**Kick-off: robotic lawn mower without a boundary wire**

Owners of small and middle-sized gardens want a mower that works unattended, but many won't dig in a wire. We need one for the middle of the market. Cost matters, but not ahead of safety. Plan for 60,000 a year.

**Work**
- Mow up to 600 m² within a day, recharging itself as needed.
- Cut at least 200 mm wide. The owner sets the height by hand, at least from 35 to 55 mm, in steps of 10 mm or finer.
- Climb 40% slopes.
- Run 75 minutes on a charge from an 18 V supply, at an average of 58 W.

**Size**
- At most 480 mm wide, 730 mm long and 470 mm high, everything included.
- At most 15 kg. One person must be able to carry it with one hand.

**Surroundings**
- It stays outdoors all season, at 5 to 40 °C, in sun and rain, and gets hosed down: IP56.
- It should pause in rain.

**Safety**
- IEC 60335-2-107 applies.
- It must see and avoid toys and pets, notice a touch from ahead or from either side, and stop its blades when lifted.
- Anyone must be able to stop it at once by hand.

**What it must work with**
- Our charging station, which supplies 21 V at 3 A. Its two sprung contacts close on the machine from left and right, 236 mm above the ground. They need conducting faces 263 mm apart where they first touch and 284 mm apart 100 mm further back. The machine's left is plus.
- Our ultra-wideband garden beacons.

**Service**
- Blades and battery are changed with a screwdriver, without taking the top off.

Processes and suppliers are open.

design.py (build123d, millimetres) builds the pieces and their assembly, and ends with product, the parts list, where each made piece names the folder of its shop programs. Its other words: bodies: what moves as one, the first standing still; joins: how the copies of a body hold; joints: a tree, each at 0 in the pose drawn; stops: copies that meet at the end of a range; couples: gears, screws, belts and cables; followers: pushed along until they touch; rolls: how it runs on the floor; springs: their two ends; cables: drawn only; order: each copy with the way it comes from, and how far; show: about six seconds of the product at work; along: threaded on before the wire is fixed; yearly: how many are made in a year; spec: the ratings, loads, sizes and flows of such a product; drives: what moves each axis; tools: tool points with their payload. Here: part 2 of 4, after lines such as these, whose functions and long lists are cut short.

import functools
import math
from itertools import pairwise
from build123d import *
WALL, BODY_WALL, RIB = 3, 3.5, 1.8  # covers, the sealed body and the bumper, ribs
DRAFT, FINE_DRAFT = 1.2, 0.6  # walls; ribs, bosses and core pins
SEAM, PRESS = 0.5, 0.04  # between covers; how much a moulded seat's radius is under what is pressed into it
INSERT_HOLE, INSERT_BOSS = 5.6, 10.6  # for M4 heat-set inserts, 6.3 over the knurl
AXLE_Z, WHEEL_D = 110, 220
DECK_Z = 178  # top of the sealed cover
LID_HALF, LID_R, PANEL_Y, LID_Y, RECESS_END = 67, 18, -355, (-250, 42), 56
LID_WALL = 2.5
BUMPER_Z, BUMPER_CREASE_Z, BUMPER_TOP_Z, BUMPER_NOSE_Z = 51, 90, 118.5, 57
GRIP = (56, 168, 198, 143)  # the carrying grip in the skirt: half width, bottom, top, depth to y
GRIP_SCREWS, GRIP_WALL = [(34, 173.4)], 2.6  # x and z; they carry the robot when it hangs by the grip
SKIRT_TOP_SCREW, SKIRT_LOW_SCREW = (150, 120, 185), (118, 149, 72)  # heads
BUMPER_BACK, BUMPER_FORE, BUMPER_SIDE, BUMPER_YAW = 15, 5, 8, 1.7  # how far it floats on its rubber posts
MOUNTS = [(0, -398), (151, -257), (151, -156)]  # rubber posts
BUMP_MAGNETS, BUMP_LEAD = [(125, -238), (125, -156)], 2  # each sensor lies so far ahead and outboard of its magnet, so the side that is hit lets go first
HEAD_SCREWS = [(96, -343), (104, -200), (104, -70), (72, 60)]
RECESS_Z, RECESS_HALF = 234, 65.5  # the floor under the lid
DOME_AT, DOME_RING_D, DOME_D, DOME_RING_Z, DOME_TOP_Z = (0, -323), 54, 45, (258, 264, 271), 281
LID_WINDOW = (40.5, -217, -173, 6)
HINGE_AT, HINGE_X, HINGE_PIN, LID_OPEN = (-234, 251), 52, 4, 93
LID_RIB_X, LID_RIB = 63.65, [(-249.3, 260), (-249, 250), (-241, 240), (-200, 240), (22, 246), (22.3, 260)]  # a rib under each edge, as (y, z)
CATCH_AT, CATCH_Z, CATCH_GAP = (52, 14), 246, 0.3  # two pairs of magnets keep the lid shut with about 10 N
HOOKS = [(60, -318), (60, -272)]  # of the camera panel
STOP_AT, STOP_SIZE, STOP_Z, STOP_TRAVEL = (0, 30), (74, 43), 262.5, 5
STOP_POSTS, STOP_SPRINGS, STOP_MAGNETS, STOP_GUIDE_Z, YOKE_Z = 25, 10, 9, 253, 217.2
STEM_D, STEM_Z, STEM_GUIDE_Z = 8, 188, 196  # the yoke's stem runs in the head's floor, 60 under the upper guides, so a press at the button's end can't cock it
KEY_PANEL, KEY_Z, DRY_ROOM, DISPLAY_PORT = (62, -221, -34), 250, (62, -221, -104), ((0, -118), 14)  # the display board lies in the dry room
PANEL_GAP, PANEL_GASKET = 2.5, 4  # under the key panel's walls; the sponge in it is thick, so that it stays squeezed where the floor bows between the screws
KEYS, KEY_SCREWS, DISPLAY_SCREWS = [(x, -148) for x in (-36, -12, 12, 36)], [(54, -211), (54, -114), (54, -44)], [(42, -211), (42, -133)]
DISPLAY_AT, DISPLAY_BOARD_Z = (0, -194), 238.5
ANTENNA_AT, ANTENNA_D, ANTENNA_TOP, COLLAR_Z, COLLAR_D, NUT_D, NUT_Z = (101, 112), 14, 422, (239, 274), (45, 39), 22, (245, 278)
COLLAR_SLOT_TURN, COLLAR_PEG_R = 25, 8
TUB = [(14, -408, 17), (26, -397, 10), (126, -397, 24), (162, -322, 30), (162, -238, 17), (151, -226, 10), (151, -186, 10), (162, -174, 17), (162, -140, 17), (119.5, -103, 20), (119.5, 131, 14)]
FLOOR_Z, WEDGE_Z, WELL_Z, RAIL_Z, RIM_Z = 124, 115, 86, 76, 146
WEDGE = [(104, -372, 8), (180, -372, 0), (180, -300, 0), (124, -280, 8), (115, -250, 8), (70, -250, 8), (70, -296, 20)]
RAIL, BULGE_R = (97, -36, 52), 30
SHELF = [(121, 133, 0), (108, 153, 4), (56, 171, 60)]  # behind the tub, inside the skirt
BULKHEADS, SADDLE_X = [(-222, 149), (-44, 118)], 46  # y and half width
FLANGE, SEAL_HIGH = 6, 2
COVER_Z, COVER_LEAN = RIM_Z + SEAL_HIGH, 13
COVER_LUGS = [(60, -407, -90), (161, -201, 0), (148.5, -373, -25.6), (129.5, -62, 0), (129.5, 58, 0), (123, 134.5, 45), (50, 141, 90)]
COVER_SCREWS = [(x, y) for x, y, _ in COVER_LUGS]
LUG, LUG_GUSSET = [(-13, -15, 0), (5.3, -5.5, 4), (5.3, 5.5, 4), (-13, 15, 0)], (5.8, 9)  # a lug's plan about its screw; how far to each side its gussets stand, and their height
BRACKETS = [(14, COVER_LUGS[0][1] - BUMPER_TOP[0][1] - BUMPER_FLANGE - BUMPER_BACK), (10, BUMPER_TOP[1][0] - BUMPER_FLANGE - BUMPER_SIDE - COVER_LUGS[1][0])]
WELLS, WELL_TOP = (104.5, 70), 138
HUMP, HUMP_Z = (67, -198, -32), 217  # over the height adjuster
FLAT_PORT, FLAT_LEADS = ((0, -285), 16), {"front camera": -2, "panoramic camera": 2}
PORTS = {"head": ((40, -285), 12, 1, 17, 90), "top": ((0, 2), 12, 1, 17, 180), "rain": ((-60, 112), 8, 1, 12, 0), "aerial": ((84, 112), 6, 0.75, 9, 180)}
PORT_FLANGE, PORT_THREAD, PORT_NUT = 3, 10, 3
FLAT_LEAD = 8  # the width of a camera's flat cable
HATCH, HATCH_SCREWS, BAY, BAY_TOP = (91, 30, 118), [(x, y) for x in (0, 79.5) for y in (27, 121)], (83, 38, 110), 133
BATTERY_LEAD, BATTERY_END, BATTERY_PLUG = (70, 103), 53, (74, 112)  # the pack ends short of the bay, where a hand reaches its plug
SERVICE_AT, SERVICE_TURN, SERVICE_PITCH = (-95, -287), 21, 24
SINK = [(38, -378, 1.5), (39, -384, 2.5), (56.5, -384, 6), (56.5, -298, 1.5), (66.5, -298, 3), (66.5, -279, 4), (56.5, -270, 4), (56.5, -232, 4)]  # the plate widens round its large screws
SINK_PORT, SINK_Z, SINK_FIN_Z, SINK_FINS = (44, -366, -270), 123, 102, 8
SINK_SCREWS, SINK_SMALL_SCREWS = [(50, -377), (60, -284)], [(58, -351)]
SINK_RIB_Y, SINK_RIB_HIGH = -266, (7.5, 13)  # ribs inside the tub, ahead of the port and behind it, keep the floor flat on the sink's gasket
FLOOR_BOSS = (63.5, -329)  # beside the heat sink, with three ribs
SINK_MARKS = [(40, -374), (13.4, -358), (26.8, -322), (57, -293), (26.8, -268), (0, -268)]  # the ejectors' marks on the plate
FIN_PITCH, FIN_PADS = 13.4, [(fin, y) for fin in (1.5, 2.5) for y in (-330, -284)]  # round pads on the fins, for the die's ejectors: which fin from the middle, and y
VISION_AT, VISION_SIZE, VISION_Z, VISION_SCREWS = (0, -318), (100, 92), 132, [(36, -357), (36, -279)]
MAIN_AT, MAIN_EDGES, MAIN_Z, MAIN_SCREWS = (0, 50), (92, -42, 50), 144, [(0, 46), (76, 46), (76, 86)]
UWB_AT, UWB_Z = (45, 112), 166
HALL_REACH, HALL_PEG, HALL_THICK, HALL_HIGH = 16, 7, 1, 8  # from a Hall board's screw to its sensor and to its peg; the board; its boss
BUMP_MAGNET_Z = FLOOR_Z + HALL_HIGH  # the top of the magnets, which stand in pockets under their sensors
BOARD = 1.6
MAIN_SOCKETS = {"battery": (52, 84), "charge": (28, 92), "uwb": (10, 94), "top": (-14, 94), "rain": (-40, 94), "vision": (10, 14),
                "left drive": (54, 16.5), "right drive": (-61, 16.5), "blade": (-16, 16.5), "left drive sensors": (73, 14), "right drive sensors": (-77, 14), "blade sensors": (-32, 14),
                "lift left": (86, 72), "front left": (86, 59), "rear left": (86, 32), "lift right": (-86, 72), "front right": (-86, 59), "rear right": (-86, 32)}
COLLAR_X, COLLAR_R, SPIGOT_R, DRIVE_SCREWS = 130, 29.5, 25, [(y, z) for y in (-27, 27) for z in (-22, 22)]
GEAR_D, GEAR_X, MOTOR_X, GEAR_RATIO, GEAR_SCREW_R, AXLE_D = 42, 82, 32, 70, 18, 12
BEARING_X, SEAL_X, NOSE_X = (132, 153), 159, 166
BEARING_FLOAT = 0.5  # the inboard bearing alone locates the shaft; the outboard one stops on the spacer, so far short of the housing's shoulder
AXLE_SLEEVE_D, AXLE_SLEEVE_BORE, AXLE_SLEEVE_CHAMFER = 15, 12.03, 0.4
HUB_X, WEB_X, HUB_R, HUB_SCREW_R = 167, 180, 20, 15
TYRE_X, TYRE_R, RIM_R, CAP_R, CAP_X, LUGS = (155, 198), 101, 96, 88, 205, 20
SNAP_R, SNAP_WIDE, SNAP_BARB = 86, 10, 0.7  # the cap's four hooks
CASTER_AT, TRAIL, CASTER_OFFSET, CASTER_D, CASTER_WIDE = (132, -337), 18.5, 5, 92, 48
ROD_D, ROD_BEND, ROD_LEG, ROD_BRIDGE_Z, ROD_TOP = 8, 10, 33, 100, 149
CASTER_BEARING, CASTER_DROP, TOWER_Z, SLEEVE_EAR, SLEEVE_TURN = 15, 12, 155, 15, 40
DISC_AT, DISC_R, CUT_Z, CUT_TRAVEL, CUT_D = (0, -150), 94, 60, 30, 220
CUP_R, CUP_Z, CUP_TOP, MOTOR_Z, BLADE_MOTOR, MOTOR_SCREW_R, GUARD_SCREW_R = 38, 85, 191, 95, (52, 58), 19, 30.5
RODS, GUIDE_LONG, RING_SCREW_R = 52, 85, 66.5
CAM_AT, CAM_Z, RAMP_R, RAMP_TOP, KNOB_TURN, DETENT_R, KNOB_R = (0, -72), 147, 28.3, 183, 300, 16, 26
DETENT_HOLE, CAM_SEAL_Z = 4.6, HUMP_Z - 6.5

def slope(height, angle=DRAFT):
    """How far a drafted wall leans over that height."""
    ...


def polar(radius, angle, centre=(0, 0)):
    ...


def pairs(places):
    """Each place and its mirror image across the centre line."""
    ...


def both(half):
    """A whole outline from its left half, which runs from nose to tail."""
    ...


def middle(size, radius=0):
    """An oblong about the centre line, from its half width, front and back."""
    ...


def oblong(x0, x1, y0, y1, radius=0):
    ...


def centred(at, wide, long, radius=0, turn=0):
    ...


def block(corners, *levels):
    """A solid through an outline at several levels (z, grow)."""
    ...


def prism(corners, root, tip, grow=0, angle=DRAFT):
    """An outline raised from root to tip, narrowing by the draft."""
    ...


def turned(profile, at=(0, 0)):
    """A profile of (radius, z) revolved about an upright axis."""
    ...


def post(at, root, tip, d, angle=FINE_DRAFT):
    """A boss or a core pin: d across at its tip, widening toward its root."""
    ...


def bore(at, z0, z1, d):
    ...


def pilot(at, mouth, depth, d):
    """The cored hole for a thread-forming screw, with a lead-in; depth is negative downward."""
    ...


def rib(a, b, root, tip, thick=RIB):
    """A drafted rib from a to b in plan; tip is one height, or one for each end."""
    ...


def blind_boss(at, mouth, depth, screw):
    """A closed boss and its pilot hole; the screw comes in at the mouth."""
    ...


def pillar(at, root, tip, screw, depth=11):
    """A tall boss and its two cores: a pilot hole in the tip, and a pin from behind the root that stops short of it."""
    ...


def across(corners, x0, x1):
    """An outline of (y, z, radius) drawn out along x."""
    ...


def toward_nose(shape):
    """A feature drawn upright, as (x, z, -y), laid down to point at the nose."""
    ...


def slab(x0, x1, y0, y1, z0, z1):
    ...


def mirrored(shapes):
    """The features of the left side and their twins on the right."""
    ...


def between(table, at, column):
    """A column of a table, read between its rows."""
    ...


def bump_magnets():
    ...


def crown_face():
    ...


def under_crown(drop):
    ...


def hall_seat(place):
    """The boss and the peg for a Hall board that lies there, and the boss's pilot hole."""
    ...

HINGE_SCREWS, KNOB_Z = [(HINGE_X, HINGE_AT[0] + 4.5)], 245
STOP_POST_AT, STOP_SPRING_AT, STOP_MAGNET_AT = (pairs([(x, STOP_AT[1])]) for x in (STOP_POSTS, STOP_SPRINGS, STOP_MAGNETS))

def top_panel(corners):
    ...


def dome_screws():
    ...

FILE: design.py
def hook(x, y):
    """A snap hook of the camera panel; it catches under the frame's floor, on a ramp of 45 degrees that lets go when the panel is pulled."""
    catch = RECESS_Z - WALL + 0.05
    side = toward_nose(prism([(x - 0.9, catch - 4, 0), (x + 0.3, catch - 4, 0), (x + 1.8, catch - 1.2, 0), (x + 1.8, catch - 0.8, 0), (x + 1, catch, 0), (x + 1, 258, 0), (x - 1.4, 258, 0)], -y - 8, 8 - y, angle=0))
    return side & prism(centred((x, y), 12, 10), 260, 225) & under_crown(1)


def hook_relief(x, y, lower=0):
    """The room over a hook's barb, with a level roof, so that a slide can leave it sideways."""
    roof = crown_face().find_intersection_points(Axis((x + 1, y, 0), (0, 0, 1)))[0][0].Z - LID_WALL + 0.1
    return block(oblong(y - 5.6, y + 5.6, RECESS_Z - WALL + 0.05 - lower, roof), (x + 1, 0), (LID_HALF + 40, [0, 1, 1, 1])).moved(Plane.YZ.location)


@functools.cache
def make_camera_panel():
    seat = DOME_RING_Z[0]
    with BuildPart() as panel:
        add(top_panel([(-LID_HALF, PANEL_Y, LID_R), (LID_HALF, PANEL_Y, LID_R), (LID_HALF, LID_Y[0] - 1.5, 0), (-LID_HALF, LID_Y[0] - 1.5, 0)]))
        add([post(DOME_AT, seat + 0.3, seat - 2.4, DOME_RING_D + 4), *mirrored([hook(*at) for at in HOOKS])])
        add([bore(DOME_AT, seat, 270, DOME_RING_D + 0.4), bore(DOME_AT, 250, 270, 24), *[bore(at, 250, 270, 3.3) for at in dome_screws()], *mirrored([hook_relief(*at) for at in HOOKS])], mode=Mode.SUBTRACT)
    return panel.part


@functools.cache
def make_dome_ring():
    (seat, shoulder, top), r, glass = DOME_RING_Z, DOME_RING_D / 2, DOME_D / 2
    with BuildPart() as ring:
        add(turned([(r - 2, seat), (r, seat), (r - 0.1, shoulder), (glass + 1, top), (glass + 0.1, top), (glass + 0.1, top - 1.5), (10.1, top - 1.5), (10.1, top - 3.5), (glass - 0.4, top - 3.5), (r - 2.1, shoulder - 0.6)]))
        add([post(polar(21, turn), top - 3, seat, 5.6) for turn in (90, 210, 330)])
        add([pilot(polar(21, turn), seat, 9, 2.3) for turn in (90, 210, 330)], mode=Mode.SUBTRACT)
    return ring.part


@functools.cache
def make_dome():
    foot, r = DOME_RING_Z[2] - 1.5, DOME_D / 2
    with BuildPart() as dome:
        with BuildSketch(Plane.XZ):
            with BuildLine():
                Polyline((r - 2.6, foot + 0.8), (r - 2.5, foot), (r, foot), (r, foot + 1.5))
                TangentArc((0, DOME_TOP_Z), (r, foot + 1.5), tangent=(1, 0))
                Line((0, DOME_TOP_Z), (0, DOME_TOP_Z - 1.8))
                TangentArc((0, DOME_TOP_Z - 1.8), (r - 2.6, foot + 0.8), tangent=(1, 0))
            make_face()
        revolve(axis=Axis.Z)
    return dome.part


@functools.cache
def make_panoramic_camera():
    seat = DOME_RING_Z[2] - 3.5
    with BuildPart() as camera:
        add(turned([(0, 244), (11.5, 244), (11.5, 250), (9, 250), (9, seat - 2), (11.5, seat - 2), (11.5, seat), (10, seat), (10, 273), (7.5, 275), (6, 274.5), (4, 276.2), (0, 277)]))
    return camera.part


def lid_window_outline():
    return middle(LID_WINDOW[:3], LID_WINDOW[3])


def lid_lug(x):
    y, z = HINGE_AT
    return across([(y - 4.2, z - 4.4, 3.8), (y + 4.2, z - 4.4, 3.8), (y + 6, z + 8, 0), (y - 6, z + 8, 0)], x - 3, x + 7) & block(oblong(x, x + 4, y - 9, y + 9), (z - 5, 0), (z + 9, 0.15)) & under_crown(1)


def hinge_eye(reach):
    """The bore through the left lug; it widens where it passes the rib."""
    r, step = HINGE_PIN / 2 + 0.125, HINGE_X + 9.5
    return turned([(0, HINGE_X + 3), (r, HINGE_X + 3), (r, step), (r + 0.1, step), (r + 0.1, reach), (0, reach)], HINGE_AT).moved(Plane.YZ.location)


@functools.cache
def make_lid():
    wide, front = STOP_SIZE[0] / 2 + 2, STOP_AT[1] - STOP_SIZE[1] / 2 - 2
    corners = [(LID_HALF, LID_Y[0], 0), (LID_HALF, LID_Y[1], LID_R), (wide, LID_Y[1], 1.5), (wide, front, 9)]
    stiffener = across([(y, z, 0) for y, z in LID_RIB], LID_RIB_X - 2, LID_RIB_X + 2) & prism(oblong(LID_RIB_X - 1, LID_RIB_X + 1, LID_Y[0] - 5, LID_Y[1]), 259, 239, angle=FINE_DRAFT)
    web = rib((HINGE_X + 5.7, LID_RIB[1][0]), (HINGE_X + 5.7, HINGE_AT[0] - 3.5), 260, (251.5, 248), 2)  # from the lug to the tail, which is the stop
    catch = CATCH_Z + CATCH_GAP
    with BuildPart() as lid:
        add(top_panel(both(corners)))
        add([*mirrored([lid_lug(HINGE_X + 4.5), stiffener & under_crown(1), web & under_crown(1), post(CATCH_AT, 256, catch, 9) & under_crown(1)]), (prism(lid_window_outline(), 265, 250, 2) & under_crown(2)) - under_crown(LID_WALL + 0.8)])
        add([prism(lid_window_outline(), 240, 275, -2, 0), prism(lid_window_outline(), 240, 275, 0.15, 0) - under_crown(1.3),
             *mirrored([hinge_eye(LID_HALF + 3), bore(CATCH_AT, catch - 1, catch + 3, 6.1), post(CATCH_AT, catch, catch + 5, 4)])], mode=Mode.SUBTRACT)
    return lid.part


@functools.cache
def make_lid_window():
    with BuildPart() as window:
        add((prism(lid_window_outline(), 240, 275, angle=0) & under_crown(0)) - under_crown(1.25))
    return window.part


@functools.cache
def make_hinge_block():
    y, z = HINGE_AT
    with BuildPart() as hinge:
        add(block(oblong(-4, 4, y - 3, y + 8, 1), (RECESS_Z, -0.2), (z, 0), (z + 2.4, -1)))
        add(bore(HINGE_AT, -8.5, 8.5, HINGE_PIN).moved(Plane.YZ.location))
        add([pilot((0, HINGE_SCREWS[0][1]), RECESS_Z, 17, 2.35), prism(centred((0, y + 0.4), 4, 2.2, 0.6), RECESS_Z - 1, z - 3, angle=FINE_DRAFT)], mode=Mode.SUBTRACT)
    return hinge.part


STOP_SKIRT_Z, STOP_SPRING_Z = RECESS_Z + STOP_TRAVEL, 259.5


@functools.cache
def make_stop_button():
    cap, foot = centred(STOP_AT, *STOP_SIZE, 9), RECESS_Z - WALL
    with BuildPart() as button:
        add(block(cap, (STOP_SKIRT_Z, 0.3), (STOP_Z - 2.5, -0.2), (STOP_Z - 0.7, -1.2), (STOP_Z, -3.2)))
        add(block(cap, (STOP_SKIRT_Z - 1, -2), (STOP_SPRING_Z - 1, -2.6), (STOP_SPRING_Z, -3.6)), mode=Mode.SUBTRACT)
        add([*[post(at, STOP_SPRING_Z + 0.5, foot, 6.6) for at in STOP_POST_AT], *[post(at, STOP_SPRING_Z + 0.5, STOP_SPRING_Z - 4, 7) for at in STOP_SPRING_AT]])
        add([*[pilot(at, foot, STOP_SPRING_Z - foot, 2.9) for at in STOP_POST_AT], *[post(at, STOP_SPRING_Z - 5, STOP_SPRING_Z, 4) for at in STOP_SPRING_AT]], mode=Mode.SUBTRACT)
    return button.part


@functools.cache
def make_stop_yoke():
    """Joins the button's posts under the frame's floor, keeps the button in, guides it by its stem and carries its two magnets."""
    low, top = YOKE_Z - 3.5, RECESS_Z - WALL
    with BuildPart() as yoke:
        add([prism(centred(STOP_AT, 2 * STOP_POSTS, 9), low, YOKE_Z), *[post(at, low, top, 11.6) for at in STOP_POST_AT],
             turned([(0, STEM_Z), (STEM_D / 2 - 0.8, STEM_Z), (STEM_D / 2, STEM_Z + 1), (STEM_D / 2 + slope(low - STEM_Z, FINE_DRAFT), low + 1), (0, low + 1)], STOP_AT)])
        add([post(STOP_AT, YOKE_Z + 1, STEM_Z + 2, 4), *[post(at, low - 1, top - 2, 7.4) for at in STOP_POST_AT], *[bore(at, top - 3, top + 1, 3.8) for at in STOP_POST_AT], *[bore(at, YOKE_Z - 2, YOKE_Z + 1, 4.1) for at in STOP_MAGNET_AT]], mode=Mode.SUBTRACT)
    return yoke.part


STOP_SENSOR = (oblong(-6, HALL_REACH + 3.5, -5.5, 5.5, 1), 3)  # outline and thickness


def make_stop_sensor():
    """A Hall switch that is potted in its case, lead and all, since rain gets into the head."""
    with BuildPart() as sensor:
        add(prism(STOP_SENSOR[0], 0, STOP_SENSOR[1], angle=0))
        add([bore((0, 0), -1, 4, 3.2), bore((HALL_PEG, 0), -1, 4, 2)], mode=Mode.SUBTRACT)
    return sensor.part


@functools.cache
def make_key_panel():
    """The panel under the lid, with the display's opening, the keys' holes and the height scale."""
    under, plan = KEY_Z - 2.5, middle(KEY_PANEL, 6)
    ticks = [prism(centred(polar(KNOB_R + 4.5, turn, CAM_AT), 5, 1, 0, turn), KEY_Z - 0.4, KEY_Z + 1, angle=0) for turn in range(-90, KNOB_TURN - 89, KNOB_TURN // 6)]
    with BuildPart() as panel:
        add(block(plan, (RECESS_Z + PANEL_GAP, 0), (KEY_Z - 1, -0.35), (KEY_Z, -1.3)))
        add([prism(middle(room, 6), RECESS_Z, under, -2.3) for room in (DRY_ROOM, (KEY_PANEL[0], DRY_ROOM[2] - 2.3, KEY_PANEL[2]))], mode=Mode.SUBTRACT)
        add([post(at, under + 0.5, RECESS_Z, 6) for at in pairs(KEY_SCREWS)])
        add([*[pilot(at, RECESS_Z, 13, 2.35) for at in pairs(KEY_SCREWS)], bore(CAM_AT, under - 1, KEY_Z + 1, 2 * KNOB_R + 1.4), *ticks,
             prism(centred(DISPLAY_AT, 62, 30, 2), under - 1, KEY_Z + 1, angle=0), *[bore(at, under - 1, KEY_Z + 1, 12.6) for at in KEYS]], mode=Mode.SUBTRACT)
    return panel.part


@functools.cache
def make_keypad():
    """Four keys over the display board's switches, on a soft mat whose rim is bonded to the key panel."""
    under, mat = KEY_Z - 2.5, centred((0, KEYS[0][1]), 98, 26, 5)
    with BuildPart() as keypad:
        add(prism(mat, under - 1.6, under, angle=0))
        add(prism(mat, under - 0.4, under + 1, -2.5, 0), mode=Mode.SUBTRACT)
        add([*[post(at, under - 0.5, KEY_Z + 1, 11.6, 2) for at in KEYS], *[post(at, under - 0.5, DISPLAY_BOARD_Z + BOARD + 5.25, 4, 2) for at in KEYS],
             *[post(((a[0] + b[0]) / 2, a[1]), under - 0.5, DISPLAY_BOARD_Z + BOARD, 4, 2) for a, b in pairwise(KEYS)]])
    return keypad.part


@functools.cache
def make_display():
    with BuildPart() as display:
        add(prism(centred(DISPLAY_AT, 68, 38, 1), KEY_Z - 5.5, KEY_Z - 2.5, angle=0))
    return display.part


def spigot_outline():
    """The key between cam and knob; one corner is cut off, so that the scale reads true."""
    return [(-4, -4, 0), (4, -4, 0), (4, 2, 0), (2, 4, 0), (-4, 4, 0)]


@functools.cache
def make_height_knob():
    foot, flange = HUMP_Z + 3, KEY_Z - 2.9
    with BuildPart() as knob:
        add([turned([(0, foot), (8.72, foot), (9, KNOB_Z), (KNOB_R + 2, KNOB_Z), (KNOB_R + 2, flange), (KNOB_R, flange), (KNOB_R - 0.3, flange + 0.8), (0, flange + 0.8)]),
             prism([(-0.8, 1 - KNOB_R, 0), (0.8, 1 - KNOB_R, 0), (1.9, 6 - KNOB_R, 0), (1.9, KNOB_R - 2, 1), (-1.9, KNOB_R - 2, 1), (-1.9, 6 - KNOB_R, 0)], flange, KEY_Z + 3)])
        add(prism(spigot_outline(), foot - 1, KNOB_Z, 0.25, FINE_DRAFT), mode=Mode.SUBTRACT)
    return knob.part


# ---------------------------------------------------------------- antenna and rain electrodes
@functools.cache
def make_antenna_collar():
    (seat, top), (low, high) = COLLAR_Z, COLLAR_D
    slot = [(-7, NUT_Z[0] + 1, 6), (7, NUT_Z[0] + 1, 6), (9, top + 2, 0), (-9, top + 2, 0)]
    hollow = turned([(13.7, seat - 1), (low / 2 - 2.2, seat - 1), (high / 2 - 2.3, top - 2.5), (14.2, top - 2.5)]) - prism(oblong(-11, 11, -30, 0), top, seat - 2, angle=FINE_DRAFT)  # cored from below
    under_slot = [prism(oblong(-5, 5, -19.4, -13.8, 1), seat - 1, NUT_Z[0] - 1.2), *mirrored([block(oblong(7, 8.9, -17.6, -12.4, 0.6), (seat - 1, 0.3), (seat + 7, -0.2))])]
    with BuildPart() as collar:
        add(turned([(3.2, seat), (low / 2, seat), (high / 2, top - 1.5), (high / 2 - 1.5, top), (12.6, top), (12, top - 0.6), (11.6, seat + WALL), (3.2, seat + WALL)]))
        add(post((COLLAR_PEG_R, 0), seat + 1, seat - 2.4, 3.1))
        add([toward_nose(prism(slot, 5, 30, angle=0)), hollow, *under_slot], mode=Mode.SUBTRACT)
    return collar.part


@functools.cache
def make_antenna_socket():
    """A bulkhead coaxial socket."""
    seat = COLLAR_Z[0]
    with BuildPart() as socket:
        add(turned([(0, seat - 12), (2, seat - 12), (2, seat - 8), (3, seat - 8), (3, seat + WALL), (9, seat + WALL), (9, NUT_Z[0] - 0.5), (6, NUT_Z[0] - 0.5), (6, seat + 16), (2.5, seat + 16), (2.5, ANTENNA_FOOT_Z), (0, ANTENNA_FOOT_Z)]))
    return socket.part


ANTENNA_FOOT_Z, NUT_CHAMFER = NUT_Z[1] - 15, 0.5
NUT_KNURL = (NUT_Z[1] - 24, NUT_Z[1] - 4)  # a diamond knurl between these heights


@functools.cache
def make_antenna_nut():
    (low, high), r = NUT_Z, NUT_D / 2
    with BuildPart() as nut:
        with BuildSketch(Plane.XZ):
            Polygon((6, low), (r - NUT_CHAMFER, low), (r, low + NUT_CHAMFER), (r, high - NUT_CHAMFER), (r - NUT_CHAMFER, high), (6, high), align=None)
        revolve(axis=Axis.Z)
    return nut.part


@functools.cache
def make_antenna():
    r, ribs = ANTENNA_D / 2, []
    for z in range(302, 327, 5):
        ribs += [(r, z), (r - 1.6, z + 0.6), (r - 1.6, z + 2), (r + 0.4, z + 2.6), (r + 0.4, z + 4.4)]
    with BuildPart() as antenna:
        add(turned([(0, ANTENNA_FOOT_Z), (6, ANTENNA_FOOT_Z), (6, NUT_Z[1]), (r, NUT_Z[1]), *ribs, (r + 0.8, 328), (r + 0.8, 330), (r + 0.3, 331), (r - 0.3, ANTENNA_TOP - 1.5), (r - 1.8, ANTENNA_TOP), (0, ANTENNA_TOP)]))
    return antenna.part


RAIN_HEAD, RAIN_SHANK = [(3.2, 0), (3.2, 2.6), (2.7, 4), (1.5, 4.8), (0, 5)], 9


@functools.cache
def make_rain_electrode():
    with BuildPart() as electrode:
        add(turned([(0, -RAIN_SHANK), (1.5, -RAIN_SHANK), (1.5, 0), *RAIN_HEAD]))
    return electrode.part


# ---------------------------------------------------------------- the sealed body
def on_axle(shape, side=1):
    """A feature drawn along z, laid along the drive axle on that side."""
    return shape.moved(axle_place(side))


def axle_place(side):
    return Plane((0, 0, AXLE_Z), (0, side, 0), (side, 0, 0)).location


def tub_body(wall=0):
    """The tub as one solid, or the room inside it."""
    top, bulge, high = RIM_Z + bool(wall), BULGE_R - wall, RIM_Z + 5
    meets = math.sqrt(bulge**2 - (AXLE_Z - WELL_Z - wall) ** 2)
    well = Face(Wire([*Wire.make_polygon([(-130, meets, WELL_Z + wall), (-130, 150, WELL_Z + wall), (-130, 150, high), (-130, -bulge - 0.9, high), (-130, -bulge + 0.02, AXLE_Z - 1)], close=False).edges(),
                      Edge.make_three_point_arc((-130, -bulge + 0.02, AXLE_Z - 1), (-130, 0, AXLE_Z - bulge), (-130, meets, WELL_Z + wall))]))
    levels = [slab(-200, 200, -450, 150, FLOOR_Z + wall, high), Solid.extrude(well, (260, 0, 0)),
              *mirrored([prism(WEDGE, high - 20, WEDGE_Z + wall, -wall), prism(oblong(RAIL[0], 140, *RAIL[1:], 4), high - 20, RAIL_Z + wall, 1 - wall)])]
    return block(both(TUB), (70, -wall - slope(RIM_Z - 70)), (top, slope(top - RIM_Z) - wall)) & levels[0].fuse(*levels[1:])


def motor_bore():
    return turned([(0, 112), (SPIGOT_R + 0.1, 112), (SPIGOT_R + 0.25, COLLAR_X - 2.6), (SPIGOT_R + 1.6, COLLAR_X - 2.6), (SPIGOT_R + 1.6, COLLAR_X - 0.4), (SPIGOT_R + 2, COLLAR_X), (SPIGOT_R + 2, COLLAR_X + 1), (0, COLLAR_X + 1)])


def sleeve_screws():
    return [polar(SLEEVE_EAR, SLEEVE_TURN + turn, CASTER_AT) for turn in (0, 180)]

def service_screws():
    return [polar(SERVICE_PITCH, SERVICE_TURN + turn, SERVICE_AT) for turn in (90, 270)]


def ring_screws():
    return [polar(RING_SCREW_R, turn, DISC_AT) for turn in range(30, 360, 60)]


def rod_places():
    return pairs([(RODS, DISC_AT[1])])


def bump_hall_places():
    """Each with its sensor over a magnet of the bumper."""
    return [Location((x + math.copysign(BUMP_LEAD, x), y - BUMP_LEAD - HALL_REACH, FLOOR_Z + BODY_WALL + HALL_HIGH), 90) for x, y in bump_magnets()]


def lift_hall_places():
    """Each with its sensor on top of a caster's tower."""
    return [Location((side * (CASTER_AT[0] - HALL_REACH), CASTER_AT[1], TOWER_Z + 2.5), 90 - side * 90) for side in (1, -1)]


def rim_band(z0, z1, outer, inner):
    return prism(both(TUB), z0, z1, outer, 0) - prism(both(TUB), z0 - 1, z1 + 1, inner, 0)


def at_lugs(shapes, lugs=COVER_LUGS):
    """Features drawn about a lug's screw, with +x outward, at these lugs and their twins."""
    return mirrored([shape.moved(Location((x, y), turn)) for x, y, turn in lugs for shape in shapes])


def bracket(half, reach):
    """Three walls under a lug, which reach down past the bumper's flange, and their roof."""
    plan, root, tip = oblong(-11.5, reach, -half, half, 1), RIM_Z - WALL + 0.5, BUMPER_TOP_Z - WALL - 0.5
    grow = slope(root - BUMPER_TOP_Z, FINE_DRAFT)
    room = prism(oblong(-14, reach - 2.2, 2.2 - half, half - 2.2, 1), tip - 1, root + 1, angle=FINE_DRAFT)
    return [prism(plan, root, tip, grow, FINE_DRAFT) - room, prism(plan, RIM_Z - WALL, RIM_Z, 0.6, 0)]


def cam_stop(start, end, centre=(0, 0)):
    """The plan of a stop between two angles round the height cam."""
    return [(*polar(r, turn, centre), 0) for r, turn in ((25.5, start), (29, start), (29, end), (25.5, end))]


def rod_slot(z0, z1):
    """The right guide rod floats sideways in a slot at each end, so that the cup can't jam between the two rods."""
    return prism(centred(rod_places()[1], ROD_D + 1.4, ROD_D + 0.2, ROD_D / 2), z0, z1, angle=0)


DETENT_AT, STOP_SPAN = polar(DETENT_R, 0, CAM_AT), (360 - KNOB_TURN) / 2
HATCH_SEAT_Z = WELL_Z + 5.6
HATCH_HEAD_Z = HATCH_SEAT_Z - 2.2  # where the hatch's screws bear


@functools.cache
def make_tub():
    floor, flange = FLOOR_Z + BODY_WALL, RIM_Z - WALL
    adds, cuts = [], []

    def feature(body, *cores):
        adds.extend(body if isinstance(body, list) else [body])
        cuts.extend(cores)

    # rim, with the seal's groove and the lugs for the cover
    feature([rim_band(flange, RIM_Z, FLANGE, -1.5), rim_band(RIM_Z - 1, COVER_Z, FLANGE, FLANGE - 1.7), rim_band(RIM_Z - 1, COVER_Z, -1, -3.2)])
    for at in pairs(COVER_SCREWS):
        feature(turned([(0, 134), (4, 134), (4.1, flange + 1), (4.8, flange + 1), (4.8, COVER_Z), (0, COVER_Z)], at), pilot(at, COVER_Z, -11.5, 3.1))
    feature(at_lugs([prism(LUG, flange, RIM_Z, angle=0)], COVER_LUGS[2:]) + at_lugs([rib((-12, 0), (-3, 0), flange + 1, (128, 135), 2.4)]))
    for lug, size in zip(COVER_LUGS, BRACKETS):
        feature(at_lugs(bracket(*size), [lug]))
    # outriggers for the skirt, and gussets under the rim
    x, y, z = SKIRT_LOW_SCREW
    body, cores = pillar((x, y), RIM_Z, z + WALL + 0.3, 3.9, 14)
    feature(mirrored([body, rib((111, 127), (x - 0.6, y - 3), RIM_Z, (WELL_Z + 2, z + 8), 2.8)]), *mirrored(cores))
    feature(mirrored([rib((118, y), (125, y), flange + 1, (WELL_Z + 10, flange - 4), 2.4) for y in (85, 110)]))
    feature(mirrored([rib(a, b, FLOOR_Z + 1, FLOOR_Z - 3.5) for a, b in (((22, -389), (118, -389)), ((84, -389), (84, -330)), ((66, -362), (97, -362)), ((74, -236), (74, -60)), ((74, -206), (148, -206)), ((74, -112), (124, -112)), ((74, -70), (116, -70)))]))
    # the shelf behind, with its ribs, and inside the bulkheads and the gearmotors' saddles
    feature([prism(both(SHELF), flange, RIM_Z, angle=0), *[rib((x, 129), (x, y), flange + 1, (WELL_Z + 22, flange - 6), 2.4) for x, y in pairs([(0, 169), (32, 169), (76, 161)])]])
    feature([*[rib((-half, y), (half, y), floor - 1, flange - 2, 2.6) for y, half in BULKHEADS], *mirrored([rib((66, BULKHEADS[0][0]), (66, BULKHEADS[-1][0]), floor - 1, flange - 2, 2.6)])])
    saddle = rib((SADDLE_X, -24), (SADDLE_X, 24), WELL_Z - 8, AXLE_Z - 6, 3) & on_axle(bore((0, 0), 0, 100, 2 * BULGE_R - 3) - bore((0, 0), 0, 100, GEAR_D + 0.6))
    feature(mirrored([saddle]))
    # collars for the drive units
    for side in (1, -1):
        feature([on_axle(shape, side) for shape in (post((0, 0), 117, COLLAR_X, 2 * COLLAR_R), *[post(at, 117, COLLAR_X, 8.4) for at in DRIVE_SCREWS],
                                                   *[rib((0.8 * y, 0.8 * z), (0.93 * y, 0.93 * z), 117, COLLAR_X - 0.5, 2.6) for y, z in DRIVE_SCREWS])],
                *[on_axle(shape, side) for shape in (motor_bore(), *[pilot(at, COLLAR_X, -11, 3.1) for at in DRIVE_SCREWS])])
    # battery bay, with the hatch's seat, the board's bosses and the two screw wells
    keepers = [rib((BATTERY_END + 1.6, y - 9), (BATTERY_END + 1.6, y + 9), BAY_TOP + 1, HATCH_SEAT_Z + 10, 2.4) for y in BAY[1:]]
    feature([prism(middle(HATCH, 10), WELL_Z + 1, HATCH_SEAT_Z + 2.6, 2.7), prism(middle(BAY, 5), HATCH_SEAT_Z, BAY_TOP + WALL, BODY_WALL),
             *mirrored([rib((x, 23.5), (x, 36), WELL_Z + 2, MAIN_Z, 2.8) for x in (20, 89.5)])],
            prism(middle(HATCH, 10), WELL_Z - 1, HATCH_SEAT_Z, 0.45), prism(middle(BAY, 5), HATCH_SEAT_Z - 1, BAY_TOP, 0.3) - keepers, prism(centred(BATTERY_LEAD, 18, 11, 3), BAY_TOP - 1, BAY_TOP + 4, angle=0))
    for at in pairs(HATCH_SCREWS):
        feature(turned([(0, WELL_Z + 1), (7.3, WELL_Z + 1), (7.2, HATCH_SEAT_Z + 2.6), (3.2, HATCH_SEAT_Z + 2.6), (3.1, HATCH_SEAT_Z + 12), (0, HATCH_SEAT_Z + 12)], at),
                post(at, WELL_Z - 1, HATCH_SEAT_Z, 10.6), pilot(at, HATCH_SEAT_Z, 9.5, 2.3))
    for at in pairs(MAIN_SCREWS):
        feature(post(at, BAY_TOP + 2, MAIN_Z, 6.2), pilot(at, MAIN_Z, -9, 2.3))
    x, y = WELLS  # each well is joined to the side wall, and a flute outside keeps the joint thin
    well = prism([(x - 9.3, y - 9.3, 9), (x + 12.5, y - 9.3, 0), (x + 12.5, y + 9.3, 0), (x - 9.3, y + 9.3, 9)], WELL_Z + 1, WELL_TOP + WALL, angle=FINE_DRAFT)
    flute = prism(oblong(x + 9.3, x + 20, y - 6.2, y + 6.2, 2.5), WELL_Z - 1, WELL_TOP, angle=FINE_DRAFT)
    feature(mirrored([well]), *mirrored([flute, post(WELLS, WELL_Z - 1, WELL_TOP, 12.8), bore(WELLS, WELL_TOP - 1, WELL_TOP + 4, 4.4)]))
    # caster towers, with the lift sensors on top
    for side in (1, -1):
        flip = lambda at: (side * at[0], at[1])
        feature(post(flip(CASTER_AT), WEDGE_Z + 1, TOWER_Z + 2.5, 20.6), post(flip(CASTER_AT), WEDGE_Z - 1, TOWER_Z, 16))
        for at in sleeve_screws():
            feature(*blind_boss(flip(at), WEDGE_Z, 8, 2.9))
            feature(rib(flip(polar(9.5, SLEEVE_TURN + 180 * (at[1] < CASTER_AT[1]), CASTER_AT)), flip(at), WEDGE_Z + 1, WEDGE_Z + 9.5, 3))
    for place in lift_hall_places():
        body, cores = pillar(tuple(place.position), WEDGE_Z, place.position.Z, 2.9, 10)
        web = rib((1.2, 0), (HALL_REACH - 8.6, 0), WEDGE_Z + 1 - place.position.Z, 0, 6).moved(place)
        feature([body, web, post((HALL_PEG, 0), -1, 1.6, 1.8).moved(place)], *cores)
    for place in bump_hall_places():
        feature(*hall_seat(place))
    for x, y in bump_magnets():
        pocket = oblong(x - BUMPER_SIDE - 5.8, x + BUMPER_SIDE + 5.8, y - BUMPER_FORE - 5.8, y + BUMPER_BACK + 5.8, 5.5)
        feature(prism(pocket, floor - 1, floor + HALL_HIGH, 2.3), prism(pocket, FLOOR_Z - 1, BUMP_MAGNET_Z + 1.5))
    # heat sink, service hatch and the bumper's posts
    cuts += [prism(middle(SINK_PORT, 6), FLOOR_Z - 1, floor + 1, angle=0), prism(centred(SERVICE_AT, 18, 28, 4, SERVICE_TURN), WEDGE_Z - 1, WEDGE_Z + 4, angle=0)]
    star = [rib(FLOOR_BOSS, polar(long, turn, FLOOR_BOSS), FLOOR_Z + 1, (FLOOR_Z - 3, FLOOR_Z - 0.5)) for turn, long in ((0, 18), (75, 12), (-100, 12))]
    feature(mirrored([post(FLOOR_BOSS, FLOOR_Z + 1, FLOOR_Z - 3.5, 9.5), *star]), *mirrored([post(FLOOR_BOSS, floor + 1, FLOOR_Z - 1, 5)]))
    for at in pairs(SINK_SCREWS):
        feature(*blind_boss(at, FLOOR_Z, 9.5, 3.9))
    ((front_x, front_y), (x, y)), (low, high) = SINK_SCREWS, SINK_RIB_HIGH
    feature([rib((-front_x, front_y), (front_x, front_y), floor - 1, floor + low, 2.2), rib((-x, SINK_RIB_Y), (x, SINK_RIB_Y), floor - 1, floor + high - 0.5, 2.2),
             *mirrored([rib((x, y + 2.8), (x, BULKHEADS[0][0]), floor - 1, floor + high, 2.2)])])
    for at, z in [*[(at, FLOOR_Z) for at in pairs(SINK_SMALL_SCREWS) + ring_screws()], *[(at, WEDGE_Z) for at in service_screws()]]:
        feature(*blind_boss(at, z, 9.5, 2.9))
    for at in pairs(MOUNTS):
        feature(post(at, FLOOR_Z + 1, FLOOR_Z + 13.5, INSERT_BOSS), bore(at, FLOOR_Z - 1, FLOOR_Z + 9, INSERT_HOLE), bore(at, FLOOR_Z, FLOOR_Z + 11, 4.3))
    # the cutter's opening, its guide rods, and the pivot, detent and stop of the height cam
    feature(post(DISC_AT, FLOOR_Z + 1, floor + 5, 2 * CUP_R + 9), post(DISC_AT, FLOOR_Z - 1, floor + 6, 2 * CUP_R + 4.4))
    feature([post(at, floor - 1, floor + 7, 14) for at in rod_places()], rod_slot(floor, floor + 8),
            turned([(0, floor), (ROD_D / 2 - PRESS, floor), (ROD_D / 2 - PRESS, floor + 6.4), (4.6, floor + 7), (4.6, floor + 8), (0, floor + 8)], rod_places()[0]))
    feature(turned([(0, floor - 1), (6.2, floor - 1), (6, CAM_Z), (4, CAM_Z), (3.85, CAM_Z + 12), (0, CAM_Z + 12)], CAM_AT),
            turned([(0, FLOOR_Z - 1), (3.5, FLOOR_Z - 1), (3.2, CAM_Z - 3), (1.6, CAM_Z - 2), (1.4, CAM_Z + 10), (0, CAM_Z + 10)], CAM_AT))
    feature(post(DETENT_AT, floor - 1, CAM_Z - 1.2, 10), post(DETENT_AT, CAM_Z, floor, 6))
    feature(prism(cam_stop(90 - STOP_SPAN / 2, 90 + STOP_SPAN / 2, CAM_AT), floor - 1, CAM_Z - 0.6, slope(CAM_Z - floor - 3, FINE_DRAFT), FINE_DRAFT))
    with BuildPart() as tub:
        add(tub_body())
        add(tub_body(BODY_WALL), mode=Mode.SUBTRACT)
        add(adds)
        add(cuts, mode=Mode.SUBTRACT)
    return tub.part


def cover_body(wall=0):
    """The cover's dome as one solid, or the room under it; ahead of the wheels its walls lean in under the shell."""
    corners = both(TUB)
    ahead = [max(a[1], b[1]) < -130 for a, b in zip(corners, corners[1:] + corners[:1])]
    level = lambda z: (z, [-wall * 1.05 - (z - COVER_Z - WALL) / (DECK_Z - COVER_Z - WALL) * (COVER_LEAN if front else 1) - 0.5 * bool(wall) for front in ahead])
    dome = block(corners, level(COVER_Z + WALL - 1 - bool(wall) * 3), level(DECK_Z - wall)) if wall else block(corners, level(COVER_Z + WALL - 0.5), level(DECK_Z))
    return dome + prism(middle(HUMP, 20), DECK_Z - 5, HUMP_Z - wall, -wall)


def uwb_screws():
    return [(UWB_AT[0] + x, UWB_AT[1]) for x in (-18, 18)]


@functools.cache
def make_cover():
    """The sealed upper cover."""
    under = DECK_Z - BODY_WALL
    bosses = [blind_boss(at, DECK_Z, -11.5, 3.9) for at in pairs(HEAD_SCREWS)]
    pillars = [pillar(at, DECK_Z, WELL_TOP + WALL, 3.9, 11) for at in pairs([WELLS])]
    grip, rod_top = GRIP_WALL - GRIP[3], FLOOR_Z + BODY_WALL + GUIDE_LONG + 0.3
    top, (apart, high) = COVER_Z + WALL, LUG_GUSSET
    lug = [prism(LUG, COVER_Z, top, angle=0), *[rib((-16, y), (1.5, y), top - 1, (top + high, top + 0.6), 2.2) for y in (-apart, apart)]]
    with BuildPart() as cover:
        add([prism(both(TUB), COVER_Z, top, FLANGE, 0), cover_body(), *at_lugs(lug)])
        add(cover_body(BODY_WALL), mode=Mode.SUBTRACT)
        add([*[body for body, _ in bosses + pillars], *[post(at, HUMP_Z - 2, EAR_TOP + 1, 13.6) for at in rod_places()], post(CAM_AT, HUMP_Z - 2, CAM_SEAL_Z, 21), *[toward_nose(post(at, grip + 12, grip, 8)) for at in pairs(GRIP_SCREWS)], *[post(at, under + 1, UWB_Z, 6) for at in uwb_screws()],
             *[rib((-108, y), (108, y), under + 1, under - 5, 2.4) for y in (-365, -320, -250, -215, -18, 30, 90)],
             *mirrored([rib((x, -365), (x, 90), under + 1, under - 4.6, 2.4) for x in (74, 104)])])
        add([*[hole for _, hole in bosses], *[core for _, cores in pillars for core in cores], *[bore(at, COVER_Z - 1, COVER_Z + 4, 4.4) for at in pairs(COVER_SCREWS)],
             pilot(rod_places()[0], EAR_TOP + 1, rod_top - EAR_TOP - 1, ROD_D + 0.3), rod_slot(EAR_TOP, rod_top), *[pilot(at, UWB_Z, 9.5, 2.3) for at in uwb_screws()], bore(CAM_AT, CAM_SEAL_Z, HUMP_Z + 1, 13.3),
             turned([(0, CAM_SEAL_Z - 1), (8.1, CAM_SEAL_Z - 1), (8.1, CAM_SEAL_Z), (7.7, CAM_SEAL_Z + 0.4), (7.7, CAM_SEAL_Z + 2.4), (0, CAM_SEAL_Z + 2.4)], CAM_AT), *[toward_nose(pilot(at, grip, 11.4, 3.1)) for at in pairs(GRIP_SCREWS)],
             bore(FLAT_PORT[0], under - 1, DECK_Z + 1, FLAT_PORT[1]), *[bore(at, under - 1, DECK_Z + 1, d + 0.3) for at, d, *_ in PORTS.values()], bore((0, 112), under - 1, DECK_Z + 1, 6)], mode=Mode.SUBTRACT)
    return cover.part


@functools.cache
def make_perimeter_seal():
    """Closed-cell sponge, drawn free: squeezed by a third, it takes 0.5 N a millimetre."""
    with BuildPart() as seal:
        add(rim_band(RIM_Z - 0.55, COVER_Z + 0.55, 3.3, 0))
    return seal.part


def gasket(corners, outer, inner, thick):
    with BuildPart() as ring:
        add(prism(corners, 0, thick, outer, 0))
        add(prism(corners, -1, thick + 1, inner, 0), mode=Mode.SUBTRACT)
    return ring.part


# Closed-cell foam, drawn free and squeezed by a third: outline, how far it reaches outside and inside, thickness
GASKETS = {"panel": (middle(DRY_ROOM, 6), 0.8, -3.4, PANEL_GASKET), "battery": (oblong(-32, 2, 67, 81, 4), 4, 0, 3), "hatch": (middle(BAY, 5), 4.6, 0.05, 4), "sink": (middle(SINK_PORT, 6), 5.5, -0.25, 1.5), "service": (centred((0, 0), 18, 28, 4), 4.2, -0.3, 1.5)}


def make_panel_gasket():
    return gasket(*GASKETS["panel"])


def make_battery_pad():
    return gasket(*GASKETS["battery"])


def make_hatch_gasket():
    return gasket(*GASKETS["hatch"])


def make_sink_gasket():
    return gasket(*GASKETS["sink"])


def make_service_gasket():
    return gasket(*GASKETS["service"])


def cable_seal(hole, ways):
    """A plug, drawn free, so that its hole squeezes it by a tenth and it grips what passes."""
    r = hole / 2
    with BuildPart() as seal:
        add(turned([(0, -5), (r - 0.4, -5), (1.11 * r, -3.6), (1.11 * r, 0), (r + 2.2, 0), (r + 2, 3), (0, 3)]))
        add(ways, mode=Mode.SUBTRACT)
    return seal.part


def make_front_seal():
    """The flat cables have bare ends, which are pushed through its slits."""
    return cable_seal(FLAT_PORT[1], [prism(centred((0, y), FLAT_LEAD, 0.3), -6, 4, angle=0) for y in FLAT_LEADS.values()])


def make_display_seal():
    """Comes on the display's lead, and goes in from below behind the lead's plug, which is 11 wide."""
    return cable_seal(DISPLAY_PORT[1], [bore((0, 0), -6, 4, 2.7)])


PORT_TAIL = BODY_WALL + PORT_NUT + 2  # a socket's length under its flange


@functools.cache
def make_panel_socket(d, flats):
    """A sealed socket that is screwed through a wall; the O-ring under its flange isn't drawn."""
    with BuildPart() as socket:
        add([prism(hexagon(flats), 0, PORT_FLANGE, angle=0), bore((0, 0), -PORT_TAIL, PORT_FLANGE + PORT_THREAD, d)])
    return socket.part


def plug_lead(d):
    """Where the lead leaves an angled plug: how far out, and how high over the wall."""
    return 1.5 * d, PORT_FLANGE + PORT_THREAD + 0.6 * d


@functools.cache
def make_angled_plug(d):
    """Moulded on its lead, with a knurled coupling nut."""
    seat, (reach, high) = PORT_FLANGE + PORT_THREAD, plug_lead(d)
    with BuildPart() as plug:
        add(turned([(d / 2, PORT_FLANGE + 2), (d / 2 + 1.5, PORT_FLANGE + 2), (d / 2 + 1.5, seat + 1), (d / 2 + 0.5, seat + 1), (d / 2 + 0.5, high + d / 2), (d / 2 - 0.5, high + d / 2 + 1), (0, high + d / 2 + 1), (0, seat), (d / 2, seat)]))
        add(bore((0, high), 0, reach, 0.8 * d).moved(Plane.YZ.location))
    return plug.part


@functools.cache
def make_battery_hatch():
    top = WELL_Z + WALL
    with BuildPart() as hatch:
        add([prism(middle(HATCH, 10), WELL_Z, top, angle=0), *[turned([(0, WELL_Z), (5, WELL_Z), (4.95, HATCH_SEAT_Z), (0, HATCH_SEAT_Z)], at) for at in pairs(HATCH_SCREWS)],
             prism(middle(BAY, 5), top - 1, top + 2.6) - prism(middle(BAY, 5), top + 3, top - 2, -1.7),
             *[rib((-BAY[0] + 1, y), (BAY[0] - 1, y), top - 1, top + 3) for y in (56, 74, 92)], *[rib((x, BAY[1] + 1), (x, BAY[2] - 1), top - 1, top + 3) for x in (-60, -20, 20, 60)]])
        add([*[turned([(0, WELL_Z - 1), (3.1, WELL_Z - 1), (3.1, HATCH_HEAD_Z), (1.65, HATCH_HEAD_Z), (1.65, HATCH_SEAT_Z + 1), (0, HATCH_SEAT_Z + 1)], at) for at in pairs(HATCH_SCREWS)],
             *[slab(x - 11, x + 11, y - 3, y + 3, WELL_Z - 1, WELL_Z + 1.5) for x in (-39, 39) for y in HATCH[1:]]], mode=Mode.SUBTRACT)
    return hatch.part


@functools.cache
def make_battery():
    """Five pairs of 18650 cells with their protection board, in a case with a socket in its end."""
    with BuildPart() as battery:
        add(prism(oblong(1 - BAY[0], BATTERY_END, BAY[1] + 1, BAY[2] - 1, 4), WELL_Z + WALL + 3, BAY_TOP - 2, angle=0))
        add(across(centred(BATTERY_PLUG, 14, 10), BATTERY_END - 8, BATTERY_END + 1), mode=Mode.SUBTRACT)
    return battery.part


@functools.cache
def make_service_hatch():
    ears = [(0, -SERVICE_PITCH), (0, SERVICE_PITCH)]
    with BuildPart() as hatch:
        add([prism(centred((0, 0), 30, 41, 8), -3.2, -1, angle=0), *[post(at, -3.2, 0, 9) for at in ears], prism(centred((0, 0), 17.4, 27.4, 3.7), -2, 1.5)])
        add([prism(centred((0, 0), 13.4, 23.4, 1.7), -1, 2, angle=0), *[bore(at, -4, 1, 3.3) for at in ears], *[slab(x - 2, x + 2, -9, 9, -4, -2.2) for x in (-15, 15)]], mode=Mode.SUBTRACT)
    return hatch.part


PEDESTAL, PEDESTAL_Z, PAD, PAD_R, PAD_PLAY = 31, VISION_Z - 0.8, 26, 3, 0.1  # the thermal pad lies in a milled pocket
SINK_DRILL, SINK_TAP = 9, 7.5


def heat_sink(machined=True):
    plate, front, back = SINK_Z - 3.5, SINK[0][1], SINK[-1][1]
    fins = [rib((x, front + 11), (x, back - 2), plate + 1, (plate - 6, SINK_FIN_Z), 3) for x in ((k - (SINK_FINS - 1) / 2) * FIN_PITCH for k in range(SINK_FINS))]
    pads = [post((fin * FIN_PITCH, y), plate + 1, between([(front + 11, plate - 6), (back - 2, SINK_FIN_Z)], y, 1) + 1, 4, 2) for fin, y in pairs(FIN_PADS)]
    ears = [(at, 12, 4.4) for at in pairs(SINK_SCREWS)] + [(at, 8.6, 3.3) for at in pairs(SINK_SMALL_SCREWS)]
    with BuildPart() as sink:
        add([prism(both(SINK), SINK_Z, plate, angle=2), *[turned([(0, plate), (d / 2 - 0.2, plate), (d / 2, SINK_Z), (d / 2 - 1.6, SINK_Z), (d / 2 - 1.7, FLOOR_Z), (0, FLOOR_Z)], at) for at, d, _ in ears],
             *[fin & block(oblong(fin.center().X - 1.6, fin.center().X + 1.6, front, back), (SINK_FIN_Z - 1, -0.85), (plate + 2, 0)) for fin in fins], *pads,
             prism(centred(VISION_AT, PEDESTAL, PEDESTAL, 4), SINK_Z - 1, PEDESTAL_Z + 0.4, angle=3), *[post(at, SINK_Z - 1, VISION_Z, 6.2, 2.5) for at in pairs(VISION_SCREWS)],
             prism(middle(SINK_PORT, 6), SINK_Z - 1, SINK_Z + 2.5, -0.25, 3) - prism(middle(SINK_PORT, 6), SINK_Z + 3, SINK_Z - 2, -2, 3)])
        add([*[post(at, plate - 1, FLOOR_Z + 1, hole, 2.5) for at, _, hole in ears], *[post(at, plate - 1, plate + 0.3, 5, 3) for at in pairs(SINK_MARKS)],
             *[prism(centred((x, VISION_AT[1]), w, 23, 1.5), plate - 1, PEDESTAL_Z - 3.5, angle=4) for x, w in ((0, 9), (-10.9, 4.2), (10.9, 4.2))]], mode=Mode.SUBTRACT)
        if machined:
            add(prism(centred(VISION_AT, PAD, PAD, PAD_R), PEDESTAL_Z, VISION_Z, PAD_PLAY, 0), mode=Mode.SUBTRACT)
            hole = [(0, -SINK_DRILL - 0.45), (1.25, -SINK_DRILL), (1.25, -SINK_TAP), (1.5, -SINK_TAP), (1.5, 1), (0, 1)]
            add([turned([(r, VISION_Z + z) for r, z in hole], at) for at in pairs(VISION_SCREWS)], mode=Mode.SUBTRACT)
    return sink.part


@functools.cache
def make_heat_sink():
    return heat_sink()


def make_thermal_pad():
    with BuildPart() as pad:
        add(prism(centred(VISION_AT, PAD, PAD, PAD_R), PEDESTAL_Z, PEDESTAL_Z + 1, angle=0))
    return pad.part


# ---------------------------------------------------------------- circuit boards, bare
def about(at, places):
    return [(x - at[0], y - at[1]) for x, y in places]


DISPLAY_BOARD_AT = (0, -172)
BOARDS = {"main": (middle(MAIN_EDGES, 3), BOARD, [(at, 3.2) for at in about(MAIN_AT, pairs(MAIN_SCREWS))]),
          "vision": (centred((0, 0), *VISION_SIZE, 3), BOARD, [(at, 3.2) for at in about(VISION_AT, pairs(VISION_SCREWS))]),
          "display": (centred((0, 0), 94, 88, 3), BOARD, [(at, 3.2) for at in about(DISPLAY_BOARD_AT, pairs(DISPLAY_SCREWS))]),
          "hall": (oblong(-13, HALL_REACH + 3.5, -6, 6, 1), HALL_THICK, [((0, 0), 3.2), ((HALL_PEG, 0), 2)])}


def bare_board(corners, thick, holes):
    with BuildPart() as board:
        add(prism(corners, 0, thick, angle=0))
        for at, d in holes:
            with Locations(at):
                Hole(d / 2)
    return board.part


def make_main_board():
    """The level sockets of battery and motors stand on pegs."""
    (x, y), (corners, thick, holes) = MAIN_SOCKETS["battery"], BOARDS["main"]
    pegs = [(x - 4.2, y + 10), (x + 4.2, y + 10), *[(MAIN_SOCKETS[motor][0], MAIN_SOCKETS[motor][1] - 4.3) for motor in ("left drive", "right drive", "blade")]]
    return bare_board(corners, thick, holes + [(at, 3) for at in about(MAIN_AT, pegs)])


def make_vision_board():
    return bare_board(*BOARDS["vision"])


def make_display_board():
    return bare_board(*BOARDS["display"])


def make_hall_board():
    return bare_board(*BOARDS["hall"])


def make_uwb_module():
    with BuildPart() as module:
        add([slab(-23, 23, -11, 11, -BOARD, 0), slab(-12, 12, -9, 9, -4.5, -1)])
        with Locations((-18, 0), (18, 0)):
            Hole(1.6)
    return module.part


# ---------------------------------------------------------------- drive units and wheels, drawn along z from the centre line
def gear_screws():
    return [polar(GEAR_SCREW_R, turn) for turn in (0, 90, 180, 270)]


def hub_screws():
    return [polar(HUB_SCREW_R, turn) for turn in (90, 210, 330)]


def make_drive_stator():
    with BuildPart() as stator:
        add(turned([(0, MOTOR_X), (GEAR_D / 2 - 1, MOTOR_X), (GEAR_D / 2, MOTOR_X + 1), (GEAR_D / 2, GEAR_X), (2.55, GEAR_X), (2.55, GEAR_X - 6), (11, GEAR_X - 6), (11, MOTOR_X + 10), (2.55, MOTOR_X + 10), (2.55, MOTOR_X + 4), (0, MOTOR_X + 4)]))
    return stator.part


def make_drive_rotor():
    """Magnets, shaft and the first stage's sun wheel."""
    with BuildPart() as rotor:
        add(turned([(0, MOTOR_X + 4.1), (2.5, MOTOR_X + 4.1), (2.5, MOTOR_X + 10.1), (10.5, MOTOR_X + 10.1), (10.5, GEAR_X - 6.1), (2.5, GEAR_X - 6.1), (2.5, GEAR_X + 2), (5, GEAR_X + 2), (5, GEAR_X + 11), (0, GEAR_X + 11)]))
    return rotor.part


def make_gearbox_ring():
    with BuildPart() as ring:
        add(turned([(17, GEAR_X), (GEAR_D / 2, GEAR_X), (GEAR_D / 2, COLLAR_X), (11.9, COLLAR_X), (11.9, BEARING_X[0]), (10, BEARING_X[0]), (10, COLLAR_X + 1), (AXLE_SLEEVE_D / 2 + 0.05, COLLAR_X + 1), (AXLE_SLEEVE_D / 2 + 0.05, COLLAR_X - 9), (17, COLLAR_X - 9)]))
        add([bore(at, COLLAR_X - 7, COLLAR_X + 1, 3) for at in gear_screws()], mode=Mode.SUBTRACT)
    return ring.part


AXLE_END, AXLE_FLAT = WEB_X + 3.5, 4.5


def make_gearbox_output():
    """The planet carriers and the 12 mm output shaft, with a collar, a flat and a tapped end."""
    with BuildPart() as output:
        add(turned([(5.5, GEAR_X + 2), (16.5, GEAR_X + 2), (16.5, COLLAR_X - 9.1), (AXLE_SLEEVE_D / 2, COLLAR_X - 9.1), (AXLE_SLEEVE_D / 2, BEARING_X[0]), (AXLE_D / 2, BEARING_X[0]),
                    (AXLE_D / 2, AXLE_END - 0.5), (AXLE_D / 2 - 0.5, AXLE_END), (2.5, AXLE_END), (2.5, AXLE_END - 13), (0, AXLE_END - 13), (0, GEAR_X + 11.5), (5.5, GEAR_X + 11.5)]))
        add(slab(-7, 7, -7, -AXLE_FLAT, HUB_X - 0.6, AXLE_END + 1), mode=Mode.SUBTRACT)
    return output.part


SPACER_X, SEAL_SLEEVE_X = (BEARING_X[0] + 6, BEARING_X[1]), (SEAL_X, HUB_X)


def axle_sleeve(low, high):
    r, c = AXLE_SLEEVE_D / 2, AXLE_SLEEVE_CHAMFER
    with BuildPart() as sleeve:
        with BuildSketch(Plane.XZ):
            Polygon((AXLE_SLEEVE_BORE / 2, low), (r - c, low), (r, low + c), (r, high - c), (r - c, high), (AXLE_SLEEVE_BORE / 2, high), align=None)
        revolve(axis=Axis.Z)
    return sleeve.part


def make_bearing_spacer():
    return axle_sleeve(*SPACER_X)


def make_seal_sleeve():
    """The lip seal's ground running face, and the hub's shoulder. It enters the seal from its back, and is sealed on the shaft with retaining compound."""
    return axle_sleeve(*SEAL_SLEEVE_X)


@functools.cache
def make_drive_housing():
    """Carries the gearmotor, two 6901 bearings and a 15 x 26 x 7 lip seal."""
    face, (inner, outer), seat = COLLAR_X + WALL, BEARING_X, 12 - PRESS
    with BuildPart() as housing:
        plan = centred((0, 0), 67, 58, 7)
        add([prism(plan, COLLAR_X, face + 10) - prism(plan, face + 11, face, -2.2), post((0, 0), face - 1, NOSE_X, 29.4),
             turned([(21.4, COLLAR_X - 11), (SPIGOT_R - 0.7, COLLAR_X - 11), (SPIGOT_R - 0.1, COLLAR_X - 10), (SPIGOT_R, COLLAR_X + 1), (21.15, COLLAR_X + 1)]),
             *[rib(polar(13.5, turn), polar(reach, turn), face - 1, (face + 26, face + 9), 2.4) for turn, reach in ((24, 35.5), (66, 30.5), (114, 30.5), (156, 35.5), (204, 35.5), (246, 30.5), (294, 30.5), (336, 35.5))]])
        add([turned([(0, COLLAR_X - 1), (12.5, COLLAR_X - 1), (12.5, COLLAR_X), (seat, COLLAR_X + 0.5), (seat, inner + 6), (10.7, inner + 6), (10.9, outer - BEARING_FLOAT), (seat, outer - BEARING_FLOAT), (seat, SEAL_X - 0.4), (12.3, SEAL_X), (12.92, SEAL_X), (13, NOSE_X - 1), (13.5, NOSE_X), (13.5, NOSE_X + 1), (0, NOSE_X + 1)]),
             *[bore(at, COLLAR_X - 1, face + 1, 3.3) for at in gear_screws()], *[bore(at, COLLAR_X - 1, face + 1, 4.4) for at in DRIVE_SCREWS]], mode=Mode.SUBTRACT)
    return housing.part


HUB_BOSS, HUB_FLANGE, HUB_END = 19.8, (WEB_X - 5, WEB_X), WEB_X + 4


def hub_bore(z0, z1):
    return bore((0, 0), z0, z1, AXLE_D + 0.06) - slab(-7, 7, -8, -AXLE_FLAT - 0.03, z0 - 1, z1 + 1)


@functools.cache
def make_wheel_hub():
    with BuildPart() as hub:
        add([bore((0, 0), HUB_X, HUB_END, HUB_BOSS), bore((0, 0), *HUB_FLANGE, 2 * HUB_R)])
        add([hub_bore(HUB_X - 1, HUB_END + 1), *[bore(at, WEB_X - 6, WEB_X + 1, 4) for at in hub_screws()]], mode=Mode.SUBTRACT)
    return hub.part


TYRE_MIDDLE, SPOKES, QUARTERS = sum(TYRE_X) / 2, 16, (0, 90, 180, 270)

@functools.cache
def make_wheel_rim():
    (inner, outer), web = TYRE_X, WEB_X + WALL
    spoke = rib((HUB_R + 1.3, 0), (RIM_R - 2, 0), outer - 5, (WEB_X - 11.5, WEB_X - 18), 2.7) - slab(0, SNAP_R + 1.4, -5, 5, WEB_X + 1, outer)
    with BuildPart() as rim:
        add(turned([(10, WEB_X), (CAP_R + 0.4, WEB_X), (CAP_R + 0.7, outer - 6), (RIM_R - 3.3, outer - 6), (RIM_R - 2.8, inner), (RIM_R, inner), (RIM_R - 0.45, outer - 3), (CAP_R + 0.3, outer - 3), (CAP_R + 0.3, outer - 0.5),
                    (SNAP_R + 0.3, outer - 0.5), (SNAP_R + 0.1, web), (10, web)]))
        add([turned([(HUB_R + 0.6, WEB_X - 12), (HUB_R + 2.4, WEB_X - 12), (HUB_R + 2.6, WEB_X + 1), (HUB_R + 0.3, WEB_X + 1)]),
             *[spoke.rotate(Axis.Z, (k + 0.5) * 360 / SPOKES) for k in range(SPOKES)],
             turned([(56.2, WEB_X - 12), (58, WEB_X - 12), (58.3, WEB_X + 1), (55.9, WEB_X + 1)])])
        window = prism(oblong(SNAP_R - 3.2, SNAP_R, -SNAP_WIDE / 2 - 0.4, SNAP_WIDE / 2 + 0.4), outer, WEB_X - 1, 0.18, FINE_DRAFT)
        add([*[bore(at, WEB_X - 1, web + 1, 4.4) for at in hub_screws()], *[window.rotate(Axis.Z, turn) for turn in QUARTERS]], mode=Mode.SUBTRACT)
    return rim.part
